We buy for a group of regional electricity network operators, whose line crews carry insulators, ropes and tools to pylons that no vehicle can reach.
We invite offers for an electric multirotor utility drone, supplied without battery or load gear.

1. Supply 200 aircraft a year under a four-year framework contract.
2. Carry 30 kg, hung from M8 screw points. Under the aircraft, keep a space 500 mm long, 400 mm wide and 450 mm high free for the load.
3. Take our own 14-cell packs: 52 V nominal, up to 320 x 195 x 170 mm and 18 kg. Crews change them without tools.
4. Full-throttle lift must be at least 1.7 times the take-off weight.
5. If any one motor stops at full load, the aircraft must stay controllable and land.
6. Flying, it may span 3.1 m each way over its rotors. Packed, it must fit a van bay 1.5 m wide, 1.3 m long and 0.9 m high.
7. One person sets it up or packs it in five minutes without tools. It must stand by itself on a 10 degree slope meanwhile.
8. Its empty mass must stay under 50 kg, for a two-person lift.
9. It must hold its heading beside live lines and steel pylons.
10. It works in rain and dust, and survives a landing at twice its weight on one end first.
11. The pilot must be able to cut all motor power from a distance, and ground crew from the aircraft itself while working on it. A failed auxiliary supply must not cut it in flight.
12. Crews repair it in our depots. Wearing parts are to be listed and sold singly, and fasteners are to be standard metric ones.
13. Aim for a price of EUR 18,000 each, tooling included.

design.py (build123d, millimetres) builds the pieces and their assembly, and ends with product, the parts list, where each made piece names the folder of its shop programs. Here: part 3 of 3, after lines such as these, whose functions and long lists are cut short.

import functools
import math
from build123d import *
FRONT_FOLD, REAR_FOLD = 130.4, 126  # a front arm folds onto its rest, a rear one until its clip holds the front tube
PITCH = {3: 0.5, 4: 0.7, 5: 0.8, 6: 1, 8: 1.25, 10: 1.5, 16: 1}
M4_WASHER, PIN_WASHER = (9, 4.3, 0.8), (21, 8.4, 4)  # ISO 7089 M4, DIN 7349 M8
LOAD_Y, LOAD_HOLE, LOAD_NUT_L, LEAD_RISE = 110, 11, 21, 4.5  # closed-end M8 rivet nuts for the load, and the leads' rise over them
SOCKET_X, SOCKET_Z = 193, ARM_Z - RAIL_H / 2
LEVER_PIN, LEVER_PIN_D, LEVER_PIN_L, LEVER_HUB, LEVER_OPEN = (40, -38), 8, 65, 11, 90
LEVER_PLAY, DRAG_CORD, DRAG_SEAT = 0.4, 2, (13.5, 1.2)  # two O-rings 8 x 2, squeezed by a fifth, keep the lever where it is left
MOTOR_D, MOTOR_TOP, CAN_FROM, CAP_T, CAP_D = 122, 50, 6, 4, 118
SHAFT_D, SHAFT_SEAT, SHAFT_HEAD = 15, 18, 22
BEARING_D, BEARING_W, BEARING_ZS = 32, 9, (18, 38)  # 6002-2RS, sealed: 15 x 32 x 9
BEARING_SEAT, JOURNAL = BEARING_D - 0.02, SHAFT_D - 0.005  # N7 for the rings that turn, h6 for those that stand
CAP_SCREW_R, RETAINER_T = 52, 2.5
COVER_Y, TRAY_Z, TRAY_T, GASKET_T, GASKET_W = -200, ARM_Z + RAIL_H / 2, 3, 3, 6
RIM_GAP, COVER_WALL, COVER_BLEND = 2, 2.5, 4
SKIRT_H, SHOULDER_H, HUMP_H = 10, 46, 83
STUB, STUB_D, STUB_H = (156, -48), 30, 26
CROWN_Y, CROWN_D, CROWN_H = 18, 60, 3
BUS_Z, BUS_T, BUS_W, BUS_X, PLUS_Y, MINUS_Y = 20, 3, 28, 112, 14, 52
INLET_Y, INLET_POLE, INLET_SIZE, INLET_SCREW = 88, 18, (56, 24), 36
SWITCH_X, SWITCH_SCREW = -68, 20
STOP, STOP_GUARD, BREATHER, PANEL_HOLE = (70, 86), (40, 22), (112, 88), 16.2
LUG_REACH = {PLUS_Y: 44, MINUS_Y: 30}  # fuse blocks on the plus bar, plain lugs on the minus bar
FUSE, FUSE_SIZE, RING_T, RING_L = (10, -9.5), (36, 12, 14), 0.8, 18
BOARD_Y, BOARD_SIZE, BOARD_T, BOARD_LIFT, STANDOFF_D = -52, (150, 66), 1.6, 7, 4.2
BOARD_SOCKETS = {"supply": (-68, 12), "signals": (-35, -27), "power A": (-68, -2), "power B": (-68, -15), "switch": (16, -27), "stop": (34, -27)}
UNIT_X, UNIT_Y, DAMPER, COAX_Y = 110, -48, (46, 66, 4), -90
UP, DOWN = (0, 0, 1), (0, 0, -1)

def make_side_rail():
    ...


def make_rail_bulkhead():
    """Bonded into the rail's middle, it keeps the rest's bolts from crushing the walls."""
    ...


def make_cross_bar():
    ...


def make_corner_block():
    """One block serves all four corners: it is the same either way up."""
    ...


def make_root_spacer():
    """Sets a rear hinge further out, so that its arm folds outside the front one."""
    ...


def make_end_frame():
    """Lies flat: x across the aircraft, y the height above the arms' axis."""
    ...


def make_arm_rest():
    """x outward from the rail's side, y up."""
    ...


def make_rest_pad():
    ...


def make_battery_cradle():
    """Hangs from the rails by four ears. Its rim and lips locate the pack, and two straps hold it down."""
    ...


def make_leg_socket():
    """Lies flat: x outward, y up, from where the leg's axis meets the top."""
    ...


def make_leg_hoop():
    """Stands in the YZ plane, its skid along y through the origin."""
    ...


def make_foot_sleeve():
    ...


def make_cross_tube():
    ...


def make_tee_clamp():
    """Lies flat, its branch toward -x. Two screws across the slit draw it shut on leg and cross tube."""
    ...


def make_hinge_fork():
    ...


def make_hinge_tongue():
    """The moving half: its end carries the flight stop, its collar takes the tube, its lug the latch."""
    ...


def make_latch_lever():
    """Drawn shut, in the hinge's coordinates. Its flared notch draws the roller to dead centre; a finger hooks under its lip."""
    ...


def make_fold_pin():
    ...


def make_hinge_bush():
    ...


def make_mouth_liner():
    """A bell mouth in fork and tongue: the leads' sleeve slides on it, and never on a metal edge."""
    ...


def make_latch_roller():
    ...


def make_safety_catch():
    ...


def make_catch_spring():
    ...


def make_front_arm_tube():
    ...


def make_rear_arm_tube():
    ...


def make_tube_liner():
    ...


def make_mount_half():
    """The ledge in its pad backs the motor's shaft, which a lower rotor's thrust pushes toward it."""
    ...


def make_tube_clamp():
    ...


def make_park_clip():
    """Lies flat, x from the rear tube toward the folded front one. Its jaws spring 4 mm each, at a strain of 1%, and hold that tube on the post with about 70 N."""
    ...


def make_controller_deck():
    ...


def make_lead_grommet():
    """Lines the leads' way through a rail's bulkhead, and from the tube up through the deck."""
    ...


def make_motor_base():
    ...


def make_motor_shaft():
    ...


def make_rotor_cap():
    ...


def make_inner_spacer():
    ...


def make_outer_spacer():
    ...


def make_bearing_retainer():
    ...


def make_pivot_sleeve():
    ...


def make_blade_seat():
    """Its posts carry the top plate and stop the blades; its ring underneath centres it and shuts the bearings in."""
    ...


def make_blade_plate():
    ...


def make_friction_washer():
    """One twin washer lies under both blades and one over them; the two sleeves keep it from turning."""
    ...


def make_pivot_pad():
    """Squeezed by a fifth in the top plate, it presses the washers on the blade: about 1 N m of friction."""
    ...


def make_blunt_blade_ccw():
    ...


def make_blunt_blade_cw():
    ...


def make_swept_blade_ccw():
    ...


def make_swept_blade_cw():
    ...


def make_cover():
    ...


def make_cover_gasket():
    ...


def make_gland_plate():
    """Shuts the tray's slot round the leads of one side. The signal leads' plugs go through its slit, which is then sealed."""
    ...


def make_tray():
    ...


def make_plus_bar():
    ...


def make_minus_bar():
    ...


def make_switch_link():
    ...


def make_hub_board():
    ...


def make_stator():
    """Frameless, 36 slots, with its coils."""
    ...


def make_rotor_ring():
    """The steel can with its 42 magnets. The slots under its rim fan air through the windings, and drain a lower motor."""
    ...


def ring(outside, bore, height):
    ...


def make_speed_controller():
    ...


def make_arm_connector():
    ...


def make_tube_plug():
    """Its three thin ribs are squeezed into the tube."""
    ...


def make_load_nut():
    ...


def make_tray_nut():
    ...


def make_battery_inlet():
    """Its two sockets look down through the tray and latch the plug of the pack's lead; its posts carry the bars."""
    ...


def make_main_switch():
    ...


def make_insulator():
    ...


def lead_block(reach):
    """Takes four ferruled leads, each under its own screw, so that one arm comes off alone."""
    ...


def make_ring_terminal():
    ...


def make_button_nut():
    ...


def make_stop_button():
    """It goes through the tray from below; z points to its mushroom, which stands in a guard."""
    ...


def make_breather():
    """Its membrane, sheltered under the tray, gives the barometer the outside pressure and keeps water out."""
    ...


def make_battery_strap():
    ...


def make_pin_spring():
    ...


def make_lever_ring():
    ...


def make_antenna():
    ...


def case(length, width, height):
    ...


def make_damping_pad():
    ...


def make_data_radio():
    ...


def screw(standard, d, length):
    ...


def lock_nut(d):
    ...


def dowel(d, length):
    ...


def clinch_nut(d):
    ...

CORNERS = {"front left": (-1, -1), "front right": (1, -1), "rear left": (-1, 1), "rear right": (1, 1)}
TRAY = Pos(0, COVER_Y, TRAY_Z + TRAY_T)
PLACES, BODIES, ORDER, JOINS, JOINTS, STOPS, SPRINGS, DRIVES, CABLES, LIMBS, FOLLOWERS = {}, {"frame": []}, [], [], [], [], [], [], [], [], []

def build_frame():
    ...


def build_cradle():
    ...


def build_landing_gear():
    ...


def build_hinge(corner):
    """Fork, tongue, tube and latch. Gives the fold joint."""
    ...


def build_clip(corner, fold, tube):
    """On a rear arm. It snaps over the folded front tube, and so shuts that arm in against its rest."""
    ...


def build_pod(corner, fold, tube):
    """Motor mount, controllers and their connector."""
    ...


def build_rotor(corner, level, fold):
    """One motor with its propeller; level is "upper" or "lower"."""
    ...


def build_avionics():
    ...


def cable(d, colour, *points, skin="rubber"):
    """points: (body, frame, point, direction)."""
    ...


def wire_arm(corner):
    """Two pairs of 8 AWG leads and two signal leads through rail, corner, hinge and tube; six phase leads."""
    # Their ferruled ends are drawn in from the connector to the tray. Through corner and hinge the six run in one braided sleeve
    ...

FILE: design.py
def wire_tray():
    def arch(d, colour, a, b, top):
        """From one upright terminal over to another."""
        middle, run = [(p + q) / 2 for p, q in zip(a[:2], b[:2])], (b[0] - a[0], b[1] - a[1], 0)
        cable(d, colour, ("frame", TRAY, a, UP), ("frame", TRAY, (*middle, top), run), ("frame", TRAY, b, DOWN))

    def socket(name, shift=0.0):
        return (BOARD_SOCKETS[name][0], BOARD_Y + BOARD_SOCKETS[name][1] + shift, BOARD_LIFT + BOARD_T)

    ring_top, unit_top, poles = BUS_Z + BUS_T + 4, DAMPER[2] + 18, [(FUSE[0] + s * 12, FUSE[1], FUSE_SIZE[2]) for s in (1, -1)]
    arch(2, "red", (2 - INLET_POLE - RING_L, INLET_Y, ring_top), poles[0], 46)
    arch(2, "red", poles[1], socket("supply", 2), 50)
    arch(2, "black", (INLET_POLE, INLET_Y + 2 - RING_L, ring_top), socket("supply", -2), 54)
    arch(4, "grey", socket("signals"), (12 - UNIT_X, UNIT_Y - 18, unit_top), 41)
    arch(3, "red", socket("power A"), (-UNIT_X, UNIT_Y - 2, unit_top), 40)
    arch(3, "red", socket("power B"), (-UNIT_X, UNIT_Y - 10, unit_top), 38)
    arch(3, "grey", socket("switch"), (SWITCH_X + 12, (PLUS_Y + MINUS_Y) / 2, 14), 62)
    arch(3, "yellow", socket("stop"), (*STOP, 24 - TRAY_T), 58)
    for colour, y in (("grey", 8), ("red", 12)):
        arch(3, colour, (8 - UNIT_X, UNIT_Y + y, unit_top), (UNIT_X - 8, UNIT_Y + y, unit_top), 56)
    loop = [((-40, -30, 68), (1, 0, 0.1)), ((50, 15, 70), (0, 1, 0)), ((0, 56, 70), (-1, 0, 0)), ((-48, 36, 73), (0, -1, 0.1)), ((-22, CROWN_Y, RIM_GAP + HUMP_H - 6), (1, 0, 0))]  # long enough to lift the cover and unplug
    cable(3, "grey", ("frame", TRAY, (14 - UNIT_X, UNIT_Y + 22, unit_top), UP), *(("frame", TRAY, point, direction) for point, direction in loop))
    right = [((UNIT_X + DAMPER[0] / 2, STUB[1]), (1, 0)), ((STUB[0] - 11, STUB[1]), (1, 0))]
    left = [((UNIT_X, UNIT_Y - DAMPER[1] / 2), (0, -1)), ((UNIT_X - 9, COAX_Y), (-1, 0)), ((30 - STUB[0], COAX_Y), (-1, 0)), ((-STUB[0], STUB[1] - 11), (0, 1))]
    for coax in (right, left):
        cable(2, "black", *(("frame", TRAY, (*point, 8), (*direction, 0)) for point, direction in coax))


build_frame()
build_landing_gear()
build_cradle()
for corner in CORNERS:
    fold, tube = build_hinge(corner)
    if corner.startswith("rear"):
        build_clip(corner, fold, tube)
    build_pod(corner, fold, tube)
    for level in ("upper", "lower"):
        build_rotor(corner, level, fold)
    wire_arm(corner)
build_avionics()
wire_tray()


def copies(piece, shape):
    return [place * shape for place in PLACES[piece]]


if __name__ == "__main__":
    assembly = Compound(children=[
        *copies("Side rail", make_side_rail()),  # Side rail
        *copies("Rail bulkhead", make_rail_bulkhead()),  # Rail bulkhead
        *copies("Cross bar", make_cross_bar()),  # Cross bar
        *copies("Corner block", make_corner_block()),  # Corner block
        *copies("Root spacer", make_root_spacer()),  # Root spacer
        *copies("End frame", make_end_frame()),  # End frame
        *copies("Arm rest", make_arm_rest()),  # Arm rest
        *copies("Rest pad", make_rest_pad()),  # Rest pad
        *copies("Battery cradle", make_battery_cradle()),  # Battery cradle
        *copies("Leg socket", make_leg_socket()),  # Leg socket
        *copies("Leg hoop", make_leg_hoop()),  # Leg hoop
        *copies("Foot sleeve", make_foot_sleeve()),  # Foot sleeve
        *copies("Cross tube", make_cross_tube()),  # Cross tube
        *copies("Tee clamp", make_tee_clamp()),  # Tee clamp
        *copies("Hinge fork", make_hinge_fork()),  # Hinge fork
        *copies("Hinge tongue", make_hinge_tongue()),  # Hinge tongue
        *copies("Hinge bush", make_hinge_bush()),  # Hinge bush
        *copies("Mouth liner", make_mouth_liner()),  # Mouth liner
        *copies("Fold pin", make_fold_pin()),  # Fold pin
        *copies("Latch lever", make_latch_lever()),  # Latch lever
        *copies("Latch roller", make_latch_roller()),  # Latch roller
        *copies("Safety catch", make_safety_catch()),  # Safety catch
        *copies("Catch spring", make_catch_spring()),  # Catch spring
        *copies("Front arm tube", make_front_arm_tube()),  # Front arm tube
        *copies("Rear arm tube", make_rear_arm_tube()),  # Rear arm tube
        *copies("Tube liner", make_tube_liner()),  # Tube liner
        *copies("Mount half", make_mount_half()),  # Mount half
        *copies("Tube clamp", make_tube_clamp()),  # Tube clamp
        *copies("Park clip", make_park_clip()),  # Park clip
        *copies("Controller deck", make_controller_deck()),  # Controller deck
        *copies("Lead grommet", make_lead_grommet()),  # Lead grommet
        *copies("Motor base", make_motor_base()),  # Motor base
        *copies("Motor shaft", make_motor_shaft()),  # Motor shaft

        *copies("Rotor cap", make_rotor_cap()),  # Rotor cap
        *copies("Inner spacer", make_inner_spacer()),  # Inner spacer
        *copies("Outer spacer", make_outer_spacer()),  # Outer spacer
        *copies("Bearing retainer", make_bearing_retainer()),  # Bearing retainer
        *copies("Blade seat", make_blade_seat()),  # Blade seat
        *copies("Blade plate", make_blade_plate()),  # Blade plate
        *copies("Pivot sleeve", make_pivot_sleeve()),  # Pivot sleeve
        *copies("Friction washer", make_friction_washer()),  # Friction washer
        *copies("Pivot pad", make_pivot_pad()),  # Pivot pad
        *copies("Blunt blade ccw", make_blunt_blade_ccw()),  # Blunt blade ccw
        *copies("Blunt blade cw", make_blunt_blade_cw()),  # Blunt blade cw
        *copies("Swept blade ccw", make_swept_blade_ccw()),  # Swept blade ccw
        *copies("Swept blade cw", make_swept_blade_cw()),  # Swept blade cw
        *copies("Tray", make_tray()),  # Tray
        *copies("Gland plate", make_gland_plate()),  # Gland plate
        *copies("Cover gasket", make_cover_gasket()),  # Cover gasket
        *copies("Cover", make_cover()),  # Cover
        *copies("Plus bar", make_plus_bar()),  # Plus bar
        *copies("Minus bar", make_minus_bar()),  # Minus bar
        *copies("Switch link", make_switch_link()),  # Switch link
        *copies("Damping pad", make_damping_pad()),  # Damping pad
        *copies("Hub board", make_hub_board()),  # Hub board
        *copies("Stator", make_stator()),  # Stator
        *copies("Rotor ring", make_rotor_ring()),  # Rotor ring
        *copies("Bearing outer ring", ring(BEARING_D, 21, BEARING_W)),  # Bearing outer ring
        *copies("Bearing inner ring", ring(20.4, SHAFT_D, BEARING_W)),  # Bearing inner ring
        *copies("Speed controller", make_speed_controller()),  # Speed controller
        *copies("Front connector", make_arm_connector()),  # Front connector
        *copies("Rear connector", make_arm_connector()),  # Rear connector
        *copies("Tube plug", make_tube_plug()),  # Tube plug
        *copies("Load nut", make_load_nut()),  # Load nut
        *copies("Pin washer", ring(*PIN_WASHER)),  # Pin washer
        *copies("Pin spring", make_pin_spring()),  # Pin spring
        *copies("Lever ring", make_lever_ring()),  # Lever ring
        *copies("Battery strap", make_battery_strap()),  # Battery strap
        *copies("Tray nut", make_tray_nut()),  # Tray nut
        *copies("Ring terminal", make_ring_terminal()),  # Ring terminal
        *copies("Fuse holder", case(*FUSE_SIZE)),  # Fuse holder
        *copies("Button nut", make_button_nut()),  # Button nut
        *copies("Battery inlet", make_battery_inlet()),  # Battery inlet
        *copies("Main switch", make_main_switch()),  # Main switch
        *copies("Insulator", make_insulator()),  # Insulator
        *copies("Cable lug", lead_block(LUG_REACH[MINUS_Y])),  # Cable lug
        *copies("Fuse block", lead_block(LUG_REACH[PLUS_Y])),  # Fuse block
        *copies("Stop button", make_stop_button()),  # Stop button
        *copies("Breather", make_breather()),  # Breather
        *copies("Flight controller", case(*DAMPER[:2], 18)),  # Flight controller
        *copies("Data radio", make_data_radio()),  # Data radio
        *copies("Satellite receiver", case(*DAMPER[:2], 18)),  # Satellite receiver
        *copies("Antenna", make_antenna()),  # Antenna
        *copies("Standoff", ring(STANDOFF_D, 3, TRAY_T + BOARD_LIFT)),  # Standoff
        *copies("Sealing washer", ring(*M4_WASHER)),  # Sealing washer
        *copies("Button screw M3x6", screw("ISO7380", 3, 6)),  # Button screw M3x6
        *copies("Button screw M4x10", screw("ISO7380", 4, 10)),  # Button screw M4x10
        *copies("Button screw M4x12", screw("ISO7380", 4, 12)),  # Button screw M4x12
        *copies("Button screw M4x8", screw("ISO7380", 4, 8)),  # Button screw M4x8
        *copies("Button screw M5x10", screw("ISO7380", 5, 10)),  # Button screw M5x10
        *copies("Button screw M5x12", screw("ISO7380", 5, 12)),  # Button screw M5x12
        *copies("Button screw M5x16", screw("ISO7380", 5, 16)),  # Button screw M5x16
        *copies("Button screw M5x35", screw("ISO7380", 5, 35)),  # Button screw M5x35
        *copies("Button screw M5x50", screw("ISO7380", 5, 50)),  # Button screw M5x50
        *copies("Button screw M6x12", screw("ISO7380", 6, 12)),  # Button screw M6x12
        *copies("Button screw M6x35", screw("ISO7380", 6, 35)),  # Button screw M6x35
        *copies("Button screw M6x45", screw("ISO7380", 6, 45)),  # Button screw M6x45
        *copies("Button screw M6x50", screw("ISO7380", 6, 50)),  # Button screw M6x50
        *copies("Cap screw M4x10", screw("ISO4762", 4, 10)),  # Cap screw M4x10
        *copies("Cap screw M4x40", screw("ISO4762", 4, 40)),  # Cap screw M4x40
        *copies("Cap screw M5x20", screw("ISO4762", 5, 20)),  # Cap screw M5x20
        *copies("Cap screw M6x110", screw("ISO4762", 6, 110)),  # Cap screw M6x110
        *copies("Cap screw M6x16", screw("ISO4762", 6, 16)),  # Cap screw M6x16
        *copies("Cap screw M6x20", screw("ISO4762", 6, 20)),  # Cap screw M6x20
        *copies("Clinch nut M4", clinch_nut(4)),  # Clinch nut M4
        *copies("Clinch nut M5", clinch_nut(5)),  # Clinch nut M5
        *copies("Countersunk screw M4x10", screw("ISO10642", 4, 10)),  # Countersunk screw M4x10
        *copies("Dowel 4x16", dowel(4, 16)),  # Dowel 4x16
        *copies("Dowel 6x24", dowel(6, 24)),  # Dowel 6x24
        *copies("Dowel 8x65", dowel(8, 65)),  # Dowel 8x65
        *copies("Lock nut M4", lock_nut(4)),  # Lock nut M4
        *copies("Lock nut M6", lock_nut(6)),  # Lock nut M6
        *copies("Lock nut M8", lock_nut(8)),  # Lock nut M8
        *copies("Set screw M10x10", screw("ISO4026", 10, 10)),  # Set screw M10x10
        *copies("Set screw M8x12", screw("ISO4026", 8, 12)),  # Set screw M8x12
        *copies("Washer M4", ring(*M4_WASHER)),  # Washer M4
    ])

    ALLOY, STAINLESS, BLACK = "aluminium 6061-T6", "stainless steel 303", "black anodised"
    STANDARDS = {"Cap screw": "ISO4762", "Button screw": "ISO7380", "Countersunk screw": "ISO10642", "Set screw": "ISO4026", "Lock nut": "ISO10511", "Dowel": "ISO2338", "Washer": "ISO7089", "Clinch nut": "CLINCH"}
    BRIGHT = ("Button screw M6x35", "Button screw M5x35", "Button screw M4x8", "Dowel 4x16", "Dowel 6x24", "Dowel 8x65", "Clinch nut M4", "Clinch nut M5")

    def made(piece, material, finish):
        return {piece: {"folder": piece.lower().replace(" ", "_"), "material": material, "finish": finish}}

    def bought(name, finish, material, grams, threads=()):
        return {"bought": name, "finish": finish, "material": material, "grams": grams, "threads": list(threads)}

    def thread(male, d, start, length):
        return {"male": male, "d": d, "pitch": PITCH[d], "from": list(start), "to": [start[0], start[1], start[2] + length]}

    rotors = [drive["joint"] for drive in DRIVES]
    folds = [joint for joint in JOINTS if joint["name"].endswith("fold")]
    ready = {name: value for joint in folds for name, value in joint["after"].items() if not name.endswith("fold")}

    product = {
        "name": "Coaxial eight-rotor utility drone",
        "yearly": 200,
        "pieces": {
            **made("Side rail", ALLOY, BLACK),
            **made("Rail bulkhead", ALLOY, "aluminium"),
            **made("Cross bar", ALLOY, BLACK),
            **made("Corner block", ALLOY, BLACK),
            **made("Root spacer", ALLOY, BLACK),
            **made("End frame", ALLOY, BLACK),
            **made("Arm rest", ALLOY, BLACK),
            **made("Rest pad", "rubber EPDM", "black rubber"),
            **made("Battery cradle", "aluminium 5052-H32", BLACK),
            **made("Leg socket", ALLOY, BLACK),
            **made("Leg hoop", ALLOY, BLACK),
            **made("Foot sleeve", "rubber EPDM", "black rubber"),
            **made("Cross tube", ALLOY, BLACK),
            **made("Tee clamp", "acetal (POM)", "black plastic"),
            **made("Hinge fork", ALLOY, BLACK),
            **made("Hinge tongue", ALLOY, "aluminium"),
            **made("Hinge bush", "phosphor bronze", "bronze"),
            **made("Mouth liner", "PA6", "black plastic"),
            **made("Fold pin", "alloy steel 42CrMo4", "blackened steel"),
            **made("Latch lever", ALLOY, BLACK),
            **made("Latch roller", STAINLESS, "stainless steel"),
            **made("Safety catch", STAINLESS, "stainless steel"),
            **made("Catch spring", "stainless steel 304", "stainless steel"),
            **made("Front arm tube", ALLOY, "#2c2d31 paint"),
            **made("Rear arm tube", ALLOY, "#2c2d31 paint"),
            **made("Tube liner", ALLOY, "aluminium"),
            **made("Mount half", ALLOY, BLACK),
            **made("Tube clamp", ALLOY, BLACK),
            **made("Park clip", "acetal (POM)", "black plastic"),
            **made("Controller deck", ALLOY, BLACK),
            **made("Lead grommet", "rubber EPDM", "black rubber"),
            **made("Motor base", ALLOY, BLACK),
            **made("Motor shaft", STAINLESS, "stainless steel"),
            **made("Rotor cap", ALLOY, BLACK),
            **made("Inner spacer", ALLOY, "aluminium"),
            **made("Outer spacer", ALLOY, "aluminium"),
            **made("Bearing retainer", "stainless steel 304", "stainless steel"),
            **made("Blade seat", ALLOY, BLACK),
            **made("Blade plate", ALLOY, BLACK),
            **made("Pivot sleeve", STAINLESS, "stainless steel"),
            **made("Friction washer", "acetal (POM)", "black plastic"),
            **made("Pivot pad", "rubber EPDM", "black rubber"),
            **made("Tray", "aluminium 5052-H32", BLACK),
            **made("Gland plate", "rubber EPDM", "black rubber"),
            **made("Cover gasket", "foam", "black foam"),
            **made("Cover", "PC-ABS", "#12a5ee plastic"),
            **made("Plus bar", "copper", "copper"),
            **made("Minus bar", "copper", "copper"),
            **made("Switch link", "copper", "copper"),
            **made("Damping pad", "foam", "black foam"),
            **made("Hub board", "FR4", "green plastic"),
            **{f"{kind} blade {hand}": bought(f"48 inch folding propeller blade, {kind.lower()} tip, {hand}, carbon and epoxy on a foam core, 12 mm steel bush, 2,700 rpm, balanced to a master within 40 g mm, sold singly", "#484d56 plastic", "carbon fibre", 210)
               for kind in ("Blunt", "Swept") for hand in ("ccw", "cw")},
            "Stator": bought("frameless outrunner motor 10824, 36 slots 42 poles, 48 rpm/V, 58.8 V 100 A 4 kW", "#3a2419 paint", "steel", 650),
            "Rotor ring": bought("frameless outrunner motor 10824, 36 slots 42 poles, 48 rpm/V, 58.8 V 100 A 4 kW", "black paint", "steel", 400,
                                 [thread(False, 4, (x * CAP_SCREW_R, y * CAP_SCREW_R, MOTOR_TOP - CAP_T), -4) for x, y in ((1, 0), (0, 1), (-1, 0), (0, -1))]),
            "Bearing outer ring": {"bought": "BEARING 6002"},
            "Bearing inner ring": {"bought": "BEARING 6002"},
            "Speed controller": bought("sensorless speed controller 14S 120 A, CAN and PWM, IP67", "#222326 paint", "aluminium", 300),
            "Front connector": bought("keyed right-angle connector, 4 poles of 120 A and 8 signal poles, orange", "#d9743c plastic", "PA6", 45),
            "Rear connector": bought("keyed right-angle connector, 4 poles of 120 A and 8 signal poles, black", "#26272a plastic", "PA6", 45),
            "Tube plug": {**bought("ribbed plug for 50 x 2 tube", "black plastic", "LDPE", 6), "flexible": True},
            "Load nut": bought("blind rivet nut M8, closed end", "stainless steel", "stainless steel", 9, [thread(False, 8, (0, 0, 1.5), 1 - LOAD_NUT_L)]),
            "Pin washer": bought("heavy washer DIN 7349 M8", "blackened steel", "steel", 9),
            "Pin spring": bought("conical spring washer DIN 6796 M8", "blackened steel", "spring steel", 3),
            "Lever ring": {"bought": f"ORING {LEVER_PIN_D}x{DRAG_CORD}"},
            "Battery strap": bought("webbing strap 25 mm x 1 m with cam buckle, 1,250 N", "black fabric", "fabric", 45),
            "Tray nut": bought("blind rivet nut M5, small countersunk head", "stainless steel", "stainless steel", 2, [thread(False, 5, (0, 0, 0), -12)]),
            "Ring terminal": bought("crimp ring terminal M6", "tin", "copper", 1),
            "Fuse holder": bought("capped holder with blade fuse 80 V 3 A", "black plastic", "PA6", 8),
            "Button nut": bought("panel nut M16 x 1", "black plastic", "PA6", 2, [thread(False, 16, (0, 0, 0), 4)]),
            "Battery inlet": bought("latching battery socket, 2 poles, 80 V 500 A, 1,000 A peak, with flange seal", "black plastic", "PA6", 180, [thread(False, 6, (s * INLET_POLE, 0, BUS_Z), -12) for s in (1, -1)]),
            "Main switch": bought("latching solid-state main switch with precharge, short-circuit trip and current sensor, 80 V 500 A, 1,000 A peak, on and trip inputs", "black paint", "aluminium", 260,
                                  [thread(False, 6, (0, s * (INLET_Y - PLUS_Y) / 2, BUS_Z), -12) for s in (1, -1)]),
            "Insulator": bought("bus bar insulator M5 x 20", "dark red plastic", "PA6-GF30", 8, [thread(True, 5, (0, 0, 0), -6), thread(False, 5, (0, 0, BUS_Z), -10)]),
            "Cable lug": bought("screw terminal lug for four 8 AWG leads, M5", "tin", "copper", 40),
            "Fuse block": bought("fuse block with four slow fuses 75 V 100 A and screw terminals for 8 AWG leads, M5", "black plastic", "copper", 60),
            "Stop button": bought("latching emergency stop button M16 with guard, 1 NC and 1 NO, 24 V 1 A, IP65", "red plastic", "PA6", 28, [thread(True, 16, (0, 0, 0), -12)]),
            "Breather": bought("membrane vent M16 x 1, IP67, 2 l/min at 70 mbar", "black plastic", "PA6", 4, [thread(True, 16, (0, 0, 0), -10)]),
            "Flight controller": bought("flight controller with two inertial units, barometer and settable motor-failure mixing, two 12 V inputs, 3 W, 5 V 1.5 A out", "dark grey paint", "aluminium", 90),
            "Data radio": bought("data link radio with built-in antenna, 5 V 2 W", "black plastic", "ABS", 30),
            "Satellite receiver": bought("two-antenna RTK satellite receiver for position and heading, 5 V 1.5 W", "dark grey paint", "aluminium", 70),
            "Antenna": bought("helical satellite antenna, M5 stud", "black plastic", "ABS", 20, [thread(True, 5, (0, 0, 0), -6)]),
            "Standoff": {"bought": "STANDOFF M3x10"},
            "Sealing washer": {"bought": "NYLON M4", "finish": "black plastic"},
            **{piece: {"bought": f"{STANDARDS[kind]} {size}", "finish": "stainless steel" if piece in BRIGHT else "blackened steel"}
               for piece in PLACES for kind, _, size in [piece.rpartition(" ")] if kind in STANDARDS},
        },
        "bodies": BODIES,
        "joins": JOINS,
        "tolerances": {"Rotor cap": {"general": "ISO 2768-mK", "features": [{"at": [0, 0, BEARING_ZS[1]], "d": BEARING_SEAT, "size": "JS7"}]}},  # the seat is drawn at the middle of 32 N7
        "joints": JOINTS,
        "stops": STOPS,
        "limbs": LIMBS,
        "followers": FOLLOWERS,
        "springs": SPRINGS,
        "drives": DRIVES,
        "tools": [{"on": "Side rail-1", "at": [0, 0, SOCKET_Z], "payload_kg": 30}],
        "balances": True,  # it flies
        # Battery rail, 52 V (58.8 V full), 220 A in hover, 480 A at rated torque, 800 A at most: a 14-cell pack, which is not fitted, is strapped into
        #   the cradle, and its lead latches into the inlet under the tray. Inlet, switch link, main switch, plus bar; the minus bar goes straight to the inlet.
        #   Each of the eight speed controllers (120 A) has a red 8 AWG lead from its own 100 A fuse and a black one from a lug, through its arm connector,
        #   a grey CAN and PWM lead from the hub board, and three phase leads to its motor (100 A). The motors have no brake or encoder.
        # Two 12 V rails, 1 A each: from two 100 V converters on the hub board, each with its own fuse and surge clamp. The board is fed from ring terminals
        #   on the inlet, ahead of the main switch, through a 3 A fuse. Each rail has a red lead to the flight controller, and either carries all loads alone.
        # The main switch (grey lead: 12 V, on, trip, current signal) latches, so no lost supply or plug stops the motors. The stop button (yellow lead) trips it
        #   and cuts all drives; so does the flight controller, when the pilot presses the remote stop. It reads the button's second contact, and won't arm without it.
        #   Each yellow, grey, 12 V and 5 V lead has two or more cores, and is drawn as one
        # If a motor stops, the flight controller learns it over CAN, by a report or by its speed controller's silence, and shifts the lift: 180 N on that arm and the opposite one, 276 N on the other two.
        # 5 V rail, 1.5 A: from the flight controller to the data radio (in its grey lead) and the satellite receiver (red lead, beside the grey one for its data).
        #   Both antennas, 312 mm apart, have a coaxial lead to the satellite receiver, which gives the heading: no compass is near the bus bars.
        "cables": CABLES,
        "order": ORDER,
        "show": [
            {"move": {rotor: 1800 + ready[rotor] for rotor in rotors}, "seconds": 3, "steady": True},
            {"move": {name: value for name, value in ready.items() if not name.endswith(("lever", "rotor"))}, "seconds": 0.6},
            {"move": {name: value for name, value in ready.items() if name.endswith("lever")}, "seconds": 0.3},
            {"move": {"front left fold": FRONT_FOLD, "front right fold": FRONT_FOLD}, "seconds": 1.2},
            {"move": {"rear left fold": REAR_FOLD, "rear right fold": REAR_FOLD}, "seconds": 1.2},
        ],
        "carries": [{"on": [f"Load nut-{k}" for k in (1, 2, 3, 4)], "newtons": 300}, {"on": ["Battery cradle-1"], "newtons": 180}],
        "spec": {
            "grams": 45000,
            "volts": 52,
        },
    }
